**Kick-off: vacuum viewport on a CF40 flange**

Laboratories and equipment builders need to look into ultra-high vacuum chambers, light them and pass beams through a port. Space at the port is short, so they want a viewport no longer than its flange.

**Interface, fixed by the standard**
- Flange 70 mm across and 12.7 mm thick, with six 6.7 mm holes on a 58.7 mm circle. M6 bolts, with 12 mm washers on the back face.
- Flat copper gasket, 48.15 mm outside, at least 37 mm inside, 2 mm thick, in a 48.3 mm recess.
- Knife edge at 41.9 mm diameter, tip 0.65 mm below the sealing face, outer flank at 20°. The port's flange is the same, and the two faces meet when tight.

**Targets**
- Nothing stands beyond either flange face.
- Clear view of at least 29 mm.
- Useful transmission from 250 to 4,000 nm.
- Air at 1 bar outside, 10⁻¹¹ mbar inside. The chamber is never overpressured.
- At least 50 bakes at 400 °C, heating and cooling at up to 2 °C a minute, under vacuum.
- Helium leak below 2 × 10⁻¹⁰ mbar l/s.
- Helium sprayed from outside must reach the gasket with the joint fully tightened.
- No organic material and no trapped gas pockets on the vacuum side. The chamber holds only vacuum or dry inert gas.

**Volume and shop**
We expect 3,000 a year, in lots of some hundreds. We are a precision machine shop that also joins vacuum parts. Our small lathe has no tooling to profile the sloping flank of a knife edge, and the heavy lathe does not take work this small. Plan around both.

**Design reasoning**

## What the bake and the air ask for

The standard fixes the outside of the flange and its sealing side. The open question is how to hold a window inside 12.7 mm of steel and keep it tight through 50 bakes.

Two loads matter.

- **Air.** One bar over a 39.4 mm cup is 0.1013 × π/4 × 39.4² = 124 N, always towards the vacuum.
- **Heat.** From 20 to 400 °C, steel grows 17 ppm/K and a hard window about 6. A 40.4 mm bore grows 0.26 mm and a 38.5 mm window 0.09 mm, a difference of 0.17 mm on the diameter. At 2 °C a minute I take all pieces as equally hot. Something must give, and it can't be the window.

## Choosing the window and its seal together

| Option | Result at the brief's limits |
|---|---|
| Window on an elastomer ring | Organic, and the best grades stop near 300 °C. Out. |
| Borosilicate fused to a metal tube | Passes roughly 350 to 2,500 nm. Out. |
| Fused silica, brazed | Fades near 3,500 nm, and grows 0.5 ppm/K against 5 for a sealing alloy. Out. |
| Sapphire brazed straight into the flange | A 29 mm view with a 1.5 mm band each side needs a 32 mm joint. Cooling from the 780 °C braze, the steel shrinks 32 × 11 ppm × 760 = 0.27 mm more than the window, with nothing to give. Out. |
| Sapphire brazed into a thin sleeve, sleeve welded to the flange | Covers the wavelengths; the sleeve nearly matches the window and can flex. Chosen. |

## Which side of the floor, which end for the weld

The sleeve is a cup with a pierced floor. Laid against the vacuum side of the floor, the window would be pushed off its braze by the air. I put it on the air side, so the air presses the joint together.

The weld could go at the vacuum end, but that puts its heat beside both the window and the knife edge. I put it at the air end, on a flared lip that a laser reaches from the back. The straight wall from the window's air face (3.9 mm below the sealing face) to the start of the lip's bend (9.5 mm) is 5.6 mm. Bending in this shell fades over about √(19.55 × 0.3) = 2.4 mm, so little of the weld's distortion reaches the window.

The gap round the sleeve is 0.5 mm and opens to the vacuum, so it traps no gas. It also keeps the flange's bolting strain off the sleeve wall.

## A weld seat that gives

On a solid seat the steel would stretch the lip by (17 − 5) ppm × 380 = 0.46%. Annealed sealing alloy yields at about 0.2%, so the lip would yield.

I therefore weld to a thin neck: 0.5 mm thick, 4 mm long, freed by a 2.5 mm wide relief groove. Neck and sleeve share the movement. The neck's end is rounded to the 1 mm radius of the lip's bend, so the lip centres itself. The weld fuses through the neck to the bore, leaving no lap facing the vacuum.

The relief floor is 6.5 mm below the sealing face, which leaves 5.85 mm of steel behind the knife tip. Its outer edge, 46.6 mm across after the edge break, just clears centred 12 mm washers, which reach in to 46.7 mm. Play in the holes can let a washer overhang that edge by about 0.5 mm, still 2 mm from the lip.

## Sizing the cell

- **Diameters.** The bore is 40.4 mm, the sleeve 39.4 mm outside and 38.8 mm inside, the window 38.5 mm.
- **Braze.** The lap on the sleeve's floor runs from 33 to 36 mm diameter: 1.5 mm wide, five sleeve walls. The filler foil reaches in to 32.5 mm, which sets the clear view.
- **Window, 1.5 mm thick.** As a disc simply supported at 36 mm, the stress is 1.23 × 0.1013 × (18/1.5)² = 18 MPa. I allow 45 MPa in sapphire.
- **Sleeve, 0.3 mm thick.** Axial tension is only 124 / (π × 39.1 × 0.3) = 3.4 MPa. The floor between braze and wall works harder: 103 N round a 36 mm circle is 0.91 N/mm, on a 1.55 mm lever. Air on the floor itself adds 0.1013 × 1.55² / 2 = 0.12 N·mm/mm to that 1.41. As a plain cantilever the floor then sees 6 × 1.53 / 0.3² = 102 MPa, against about 270 MPa yield when annealed and cold. The neck carries 124 / (π × 40.9 × 0.5) = 1.9 MPa in compression.

## Getting helium to a closed joint

Once the faces meet, the gasket's outer edge is shut in. Two half-round grooves, 2.5 mm wide and 1.25 mm deep, run from the rim into the recess. The tightened gasket's face lies 1.0 mm deep, so the grooves open 0.25 mm behind it. They sit opposite each other, midway between bolt holes, and stop about 2.6 mm short of the knife tip.

## Making each piece

| Piece | Material | Process | What it asks of the shape |
|---|---|---|---|
| Flange | Stainless steel 304L | Turned from bar in two chuckings; holes, grooves, relief and knife flank milled | Corner radii for the tools; a stock 6.7 mm drill |
| Sleeve | Nickel alloy Kovar | Laser-cut blank, drawn, restruck, pierced, trimmed, annealed; nickel plated except on the weld lip | One thickness, generous bends |
| Window | Crystal sapphire | Cored, sliced, ground, lapped and polished; braze band metallised | A plain disc with chamfers |
| Braze ring | Silver-copper alloy, BVAg-8 | Bought, 36 × 32.5 × 0.1 mm | A flat washer |

The lathe can't profile the knife flank, so ball mills trace it in unbroken spirals. A 2.5 mm ball at 0.12 mm steps leaves cusps of 0.12² / (8 × 1.25) = 0.0014 mm, fine enough for copper to fill. A 1 mm ball finishes the root and leaves a 0.5 mm radius. That radius starts 1.1 mm down the recess wall, just below the gasket's face.

The window needs a metallised band because this filler does not wet bare sapphire. Nickel on the sleeve keeps the filler out of the alloy's grain boundaries.

The gasket, bolts, nuts and washers belong to the installation.

## Cell first, flange last

1. Clean all pieces.
2. Tack the foil to the sleeve's floor, true to the opening. Lay in the window and braze in a vacuum furnace.
3. Leak-test this cell before it meets the flange.
4. Slide the cell into the flange from the air side until the lip nests on the neck.
5. Laser-weld all round, with a copper chill inside the sleeve.
6. Helium-test, clean, cap and bag.

## Check against the brief

| Target | Verdict |
|---|---|
| CF40 interface | Met: 70 × 12.7 mm, with holes, recess and knife edge to the given sizes |
| Nothing beyond either face | Met: the cell lies 2.0 mm inside the sealing face and 1.9 mm inside the back face |
| View of 29 mm or more | Met: 32.5 mm |
| 250 to 4,000 nm | Met by sapphire's transmission, roughly 200 to 5,000 nm; uncoated, its two faces reflect under a fifth |
| 1 bar outside | Air load alone met by calculation when cold: 18 of 45 MPa in the window, 102 of 270 MPa in the sleeve's floor. The stress left in the window by brazing, and strength when hot, have to be worked out before release; the bake test then checks both |
| 10⁻¹¹ mbar inside | To be tested |
| 50 bakes at 400 °C | Fatigue life to be calculated, then tested at 2 °C a minute |
| Leak below 2 × 10⁻¹⁰ mbar l/s | To be tested on every unit |
| Helium reaches the closed gasket | Met: 0.25 mm open behind it at each groove's centre |
| No organics or trapped gas | No organics: met. No trapped gas: the gap is open; full weld depth to be tested on cut samples |
| 3,000 a year within the shop's limits | Lathe limits: met, as the knife flank is milled. 3,000 a year: not shown; machine time not costed, and the milling minutes per flange have to be set against the shop's hours |

**One open point, and the trade-offs I accept**
- Bake life is the main uncertainty. I estimate that small spots of the sleeve beside the weld still take about 0.1% plastic strain in a 400 °C bake. This point is open: the fatigue life of the weld, the sleeve and the neck's sharp root has to be calculated, and then the 50 cycles need a test.
- Milling the knife flank and the relief is slower than turning them with the right tools.
- Halogens and acids would attack the braze and sleeve, so the unit stays limited to vacuum and inert gas.
- A chipped window or nicked knife edge scraps the whole unit.

design.py (build123d, millimetres) builds the pieces and their assembly, and ends with product, the parts list, where each made piece names the folder of its shop programs. Its other words: bodies: what moves as one, the first standing still; joins: how the copies of a body hold; order: each copy with the way it comes from, and how far; stands: false if it is held, hung or bolted down; mounted: what a wall, door or bench holds; part_of: the larger machine; carries: the load of its use; yearly: how many are made in a year; spec: the ratings, loads, sizes and flows of such a product.

FILE: design.py
"""Zero-length vacuum viewport: a sapphire window brazed into a thin sleeve that is welded into a CF40 flange."""
from math import radians, sqrt, tan

from build123d import *


# CF40 flange, ISO 3669; depths count from the sealing face
FLANGE_D = 70
FLANGE_T = 12.7
BOLT_COUNT = 6
BOLT_CIRCLE = 58.7
BOLT_HOLE_D = 6.7  # clears M6
BOLT_START = 180 / BOLT_COUNT  # the leak-test grooves lie midway between holes
RECESS_D = 48.3  # centres the CF40 copper gasket
RECESS_R = 0.5  # the root keeps the ball mill's radius
KNIFE_D = 41.9
KNIFE_DEPTH = 0.65
KNIFE_FLANK = 20  # outer side, degrees from the face
KNIFE_BACK = 25  # inner side, degrees from the axis
RECESS_DEPTH = KNIFE_DEPTH + (RECESS_D - KNIFE_D) / 2 * tan(radians(KNIFE_FLANK))  # the flank falls as far as the wall
FLOOR_DEPTH = 1.2
FLOOR_D = KNIFE_D - 2 * (FLOOR_DEPTH - KNIFE_DEPTH) * tan(radians(KNIFE_BACK))
BORE_D = 40.4
RIM_CHAMFER = 0.4
HOLE_CHAMFER = 0.3
EDGE_BREAK = 0.1
ROOT_R = 0.3
RIM_GROOVE_R = 1
RIM_GROOVE_DEPTH = 0.3
LEAK_GROOVE_COUNT = 2
LEAK_GROOVE_D = 2.5  # half round, so that it opens behind the tightened gasket
LEAK_GROOVE_L = 12  # runs out at the rim and in the recess, short of the knife edge

# Sleeve: it stands free in the bore, and takes the strain of bolting and baking off the window
SLEEVE_D = 39.4
SLEEVE_DEPTH = 2
OPENING_D = 33
SHOULDER_R = 1.2
SLEEVE_H = 8.5
SLEEVE_T = 0.3
SLEEVE_BORE_D = SLEEVE_D - 2 * SLEEVE_T
LIP_R = 1
LIP_D = 41.6  # what overhangs the neck melts into the weld

# Air side of the flange: a relief groove frees a thin weld neck, which gives as the steel outgrows the sleeve in a bake
NECK_D = SLEEVE_D + 2 * LIP_R
NECK_T = (NECK_D - BORE_D) / 2
NECK_DEPTH = SLEEVE_DEPTH + SLEEVE_H  # its end
SEAT_DEPTH = NECK_DEPTH - LIP_R + sqrt(LIP_R**2 - NECK_T**2)  # the end is rounded to centre the lip
RELIEF_W = 2.5
RELIEF_DEPTH = 6.5  # leaves the knife edge its backing
WELL_D = NECK_D + 2 * RELIEF_W  # opens the weld to the beam and leaves the M6 washers their land

# Window, and the filler that seals it to the sleeve's floor
WINDOW_D = SLEEVE_BORE_D - 0.3  # the sleeve centres it
WINDOW_T = 1.5
WINDOW_CHAMFER = 0.5  # clears the sleeve's corner
VIEW_D = 32.5  # the filler stands out as a fine line round the opening
BRAZE_D = 36  # ends short of the window's ground edge and of the sleeve's shoulder
BRAZE_T = 0.1


def corner(section, d, depth):
    """The corner of a half section at this diameter and depth."""
    return section.vertices().sort_by_distance((d / 2, -depth, 0))[0]


def make_flange():
    """The sealing face lies on z = 0 and looks to +z."""
    outline = [(d / 2, -depth) for d, depth in [
        (NECK_D, NECK_DEPTH), (NECK_D, RELIEF_DEPTH), (WELL_D, RELIEF_DEPTH),  # weld neck and relief groove
        (WELL_D, FLANGE_T), (FLANGE_D, FLANGE_T), (FLANGE_D, 0), (RECESS_D, 0),  # faces and rim
        (RECESS_D, RECESS_DEPTH), (KNIFE_D, KNIFE_DEPTH), (FLOOR_D, FLOOR_DEPTH),  # gasket recess and knife edge
        (BORE_D, FLOOR_DEPTH), (BORE_D, SEAT_DEPTH),  # bore
    ]]
    with BuildPart() as flange:
        with BuildSketch(Plane.XZ) as section:
            with BuildLine():
                Polyline(outline)
                RadiusArc(outline[0], outline[-1], LIP_R)  # seat of the sleeve's lip
            make_face()
            chamfer([corner(section, FLANGE_D, 0), corner(section, FLANGE_D, FLANGE_T)], RIM_CHAMFER)
            chamfer([corner(section, RECESS_D, 0), corner(section, BORE_D, FLOOR_DEPTH),
                     corner(section, WELL_D, FLANGE_T)], EDGE_BREAK)
            fillet(corner(section, RECESS_D, RECESS_DEPTH), RECESS_R)
            fillet(corner(section, FLOOR_D, FLOOR_DEPTH), ROOT_R)
            with Locations((FLANGE_D / 2 - RIM_GROOVE_DEPTH + RIM_GROOVE_R, -FLANGE_T / 2)):
                Circle(RIM_GROOVE_R, mode=Mode.SUBTRACT)
        revolve(axis=Axis.Z)

        # Bolt holes, chamfered at both ends
        with Locations(Location(), Location((0, 0, -FLANGE_T), (180, 0, 0))):
            with PolarLocations(BOLT_CIRCLE / 2, BOLT_COUNT, BOLT_START):
                CounterSinkHole(BOLT_HOLE_D / 2, BOLT_HOLE_D / 2 + HOLE_CHAMFER, counter_sink_angle=90)

        # Leak-test grooves lead helium from the rim to the gasket
        with PolarLocations((FLANGE_D + RECESS_D) / 4, LEAK_GROOVE_COUNT):
            Cylinder(LEAK_GROOVE_D / 2, LEAK_GROOVE_L, rotation=(0, 90, 0), mode=Mode.SUBTRACT)
    return flange.part


def make_sleeve():
    """A drawn cup with a pierced floor and a flared weld lip; the floor's vacuum face lies on z = 0."""
    height = SLEEVE_H + SLEEVE_T
    outline = [
        (SLEEVE_D, 0), (OPENING_D, 0), (OPENING_D, SLEEVE_T), (SLEEVE_BORE_D, SLEEVE_T),  # floor
        (SLEEVE_BORE_D, height), (LIP_D, height), (LIP_D, SLEEVE_H), (SLEEVE_D, SLEEVE_H),  # lip
    ]
    with BuildPart() as sleeve:
        with BuildSketch(Plane.XZ) as section:
            Polygon([(d / 2, -depth) for d, depth in outline], align=None)
            fillet(corner(section, SLEEVE_D, 0), SHOULDER_R)
            fillet(corner(section, SLEEVE_BORE_D, SLEEVE_T), SHOULDER_R - SLEEVE_T)
            fillet(corner(section, SLEEVE_D, SLEEVE_H), LIP_R)
            fillet(corner(section, SLEEVE_BORE_D, height), LIP_R + SLEEVE_T)
        revolve(axis=Axis.Z)
    return sleeve.part


def make_braze_ring():
    """A washer of silver-copper foil; the side on the sleeve lies on z = 0."""
    with BuildPart() as ring:
        with BuildSketch():
            Circle(BRAZE_D / 2)
            Circle(VIEW_D / 2, mode=Mode.SUBTRACT)
        extrude(amount=-BRAZE_T)
    return ring.part


def make_window():
    """A polished disc; its vacuum face lies on z = 0."""
    with BuildPart() as window:
        with BuildSketch():
            Circle(WINDOW_D / 2)
        extrude(amount=-WINDOW_T)
        chamfer(window.edges().filter_by(GeomType.CIRCLE), WINDOW_CHAMFER)
    return window.part


if __name__ == "__main__":
    on_rim = Location((0, 0, FLANGE_D / 2), (90, 0, 0))
    cell = on_rim * Location((0, 0, -SLEEVE_DEPTH))
    assembly = Compound(children=[
        on_rim * make_flange(),  # Flange-1
        cell * make_sleeve(),  # Sleeve-1
        cell * Location((0, 0, -SLEEVE_T)) * make_braze_ring(),  # Braze ring-1
        cell * Location((0, 0, -SLEEVE_T - BRAZE_T)) * make_window(),  # Window-1
    ])

product = {
    "name": "CF40 vacuum viewport",
    "yearly": 3000,
    "pieces": {
        "Flange": {"folder": "flange", "material": "stainless steel 304L", "finish": "stainless"},
        "Sleeve": {"folder": "sleeve", "material": "nickel alloy Kovar", "finish": "steel"},  # dull nickel plate
        "Braze ring": {"bought": f"braze preform BVAg-8, {BRAZE_D} x {VIEW_D} x {BRAZE_T}",
                       "material": "silver-copper braze alloy", "finish": "silver", "grams": 0.19},
        "Window": {"folder": "window", "material": "crystal sapphire", "finish": "clear"},
    },
    "bodies": {"viewport": ["Flange-1", "Sleeve-1", "Braze ring-1", "Window-1"]},
    "joins": [
        ["Braze ring-1", "Sleeve-1", "braze"],  # the foil is spot-tacked true to the opening; vacuum furnace
        ["Window-1", "Braze ring-1", "braze"],
        ["Sleeve-1", "Flange-1", "weld"],  # laser edge weld all round, fused through to the bore: no lap is left
    ],
    "order": [
        {"group": "cell", "steps": [
            {"put": ["Sleeve-1"]},
            {"put": ["Braze ring-1"], "from": [0, 1, 0], "travel": 15},
            {"put": ["Window-1"], "from": [0, 1, 0], "travel": 15},
        ]},
        {"put": ["Flange-1"]},
        {"put": ["@cell"], "from": [0, 1, 0], "travel": 20},
    ],
    "stands": False,
    "mounted": ["Flange-1"],
    "part_of": "vacuum chamber",
    "carries": [{"on": ["Window-1"], "newtons": 125, "way": [0, -1, 0]}],  # one atmosphere over the sleeve
    "spec": {
        "mates": [["Flange-1", "CF40 flange", [0, 0, FLANGE_D / 2], [0, -1, 0]]],
        "vacuum": ["Flange-1", "Sleeve-1", "Braze ring-1", "Window-1"],
        "mbar": 1e-11,
        "bake_c": 400,
        "range_c": [-20, 400],
        "loads": [{"in": "Sleeve-1", "bar": 1.013}],  # air in the cup, vacuum round it
        "size": [FLANGE_D, FLANGE_T, FLANGE_D],
        "grams": 220,
    },
}
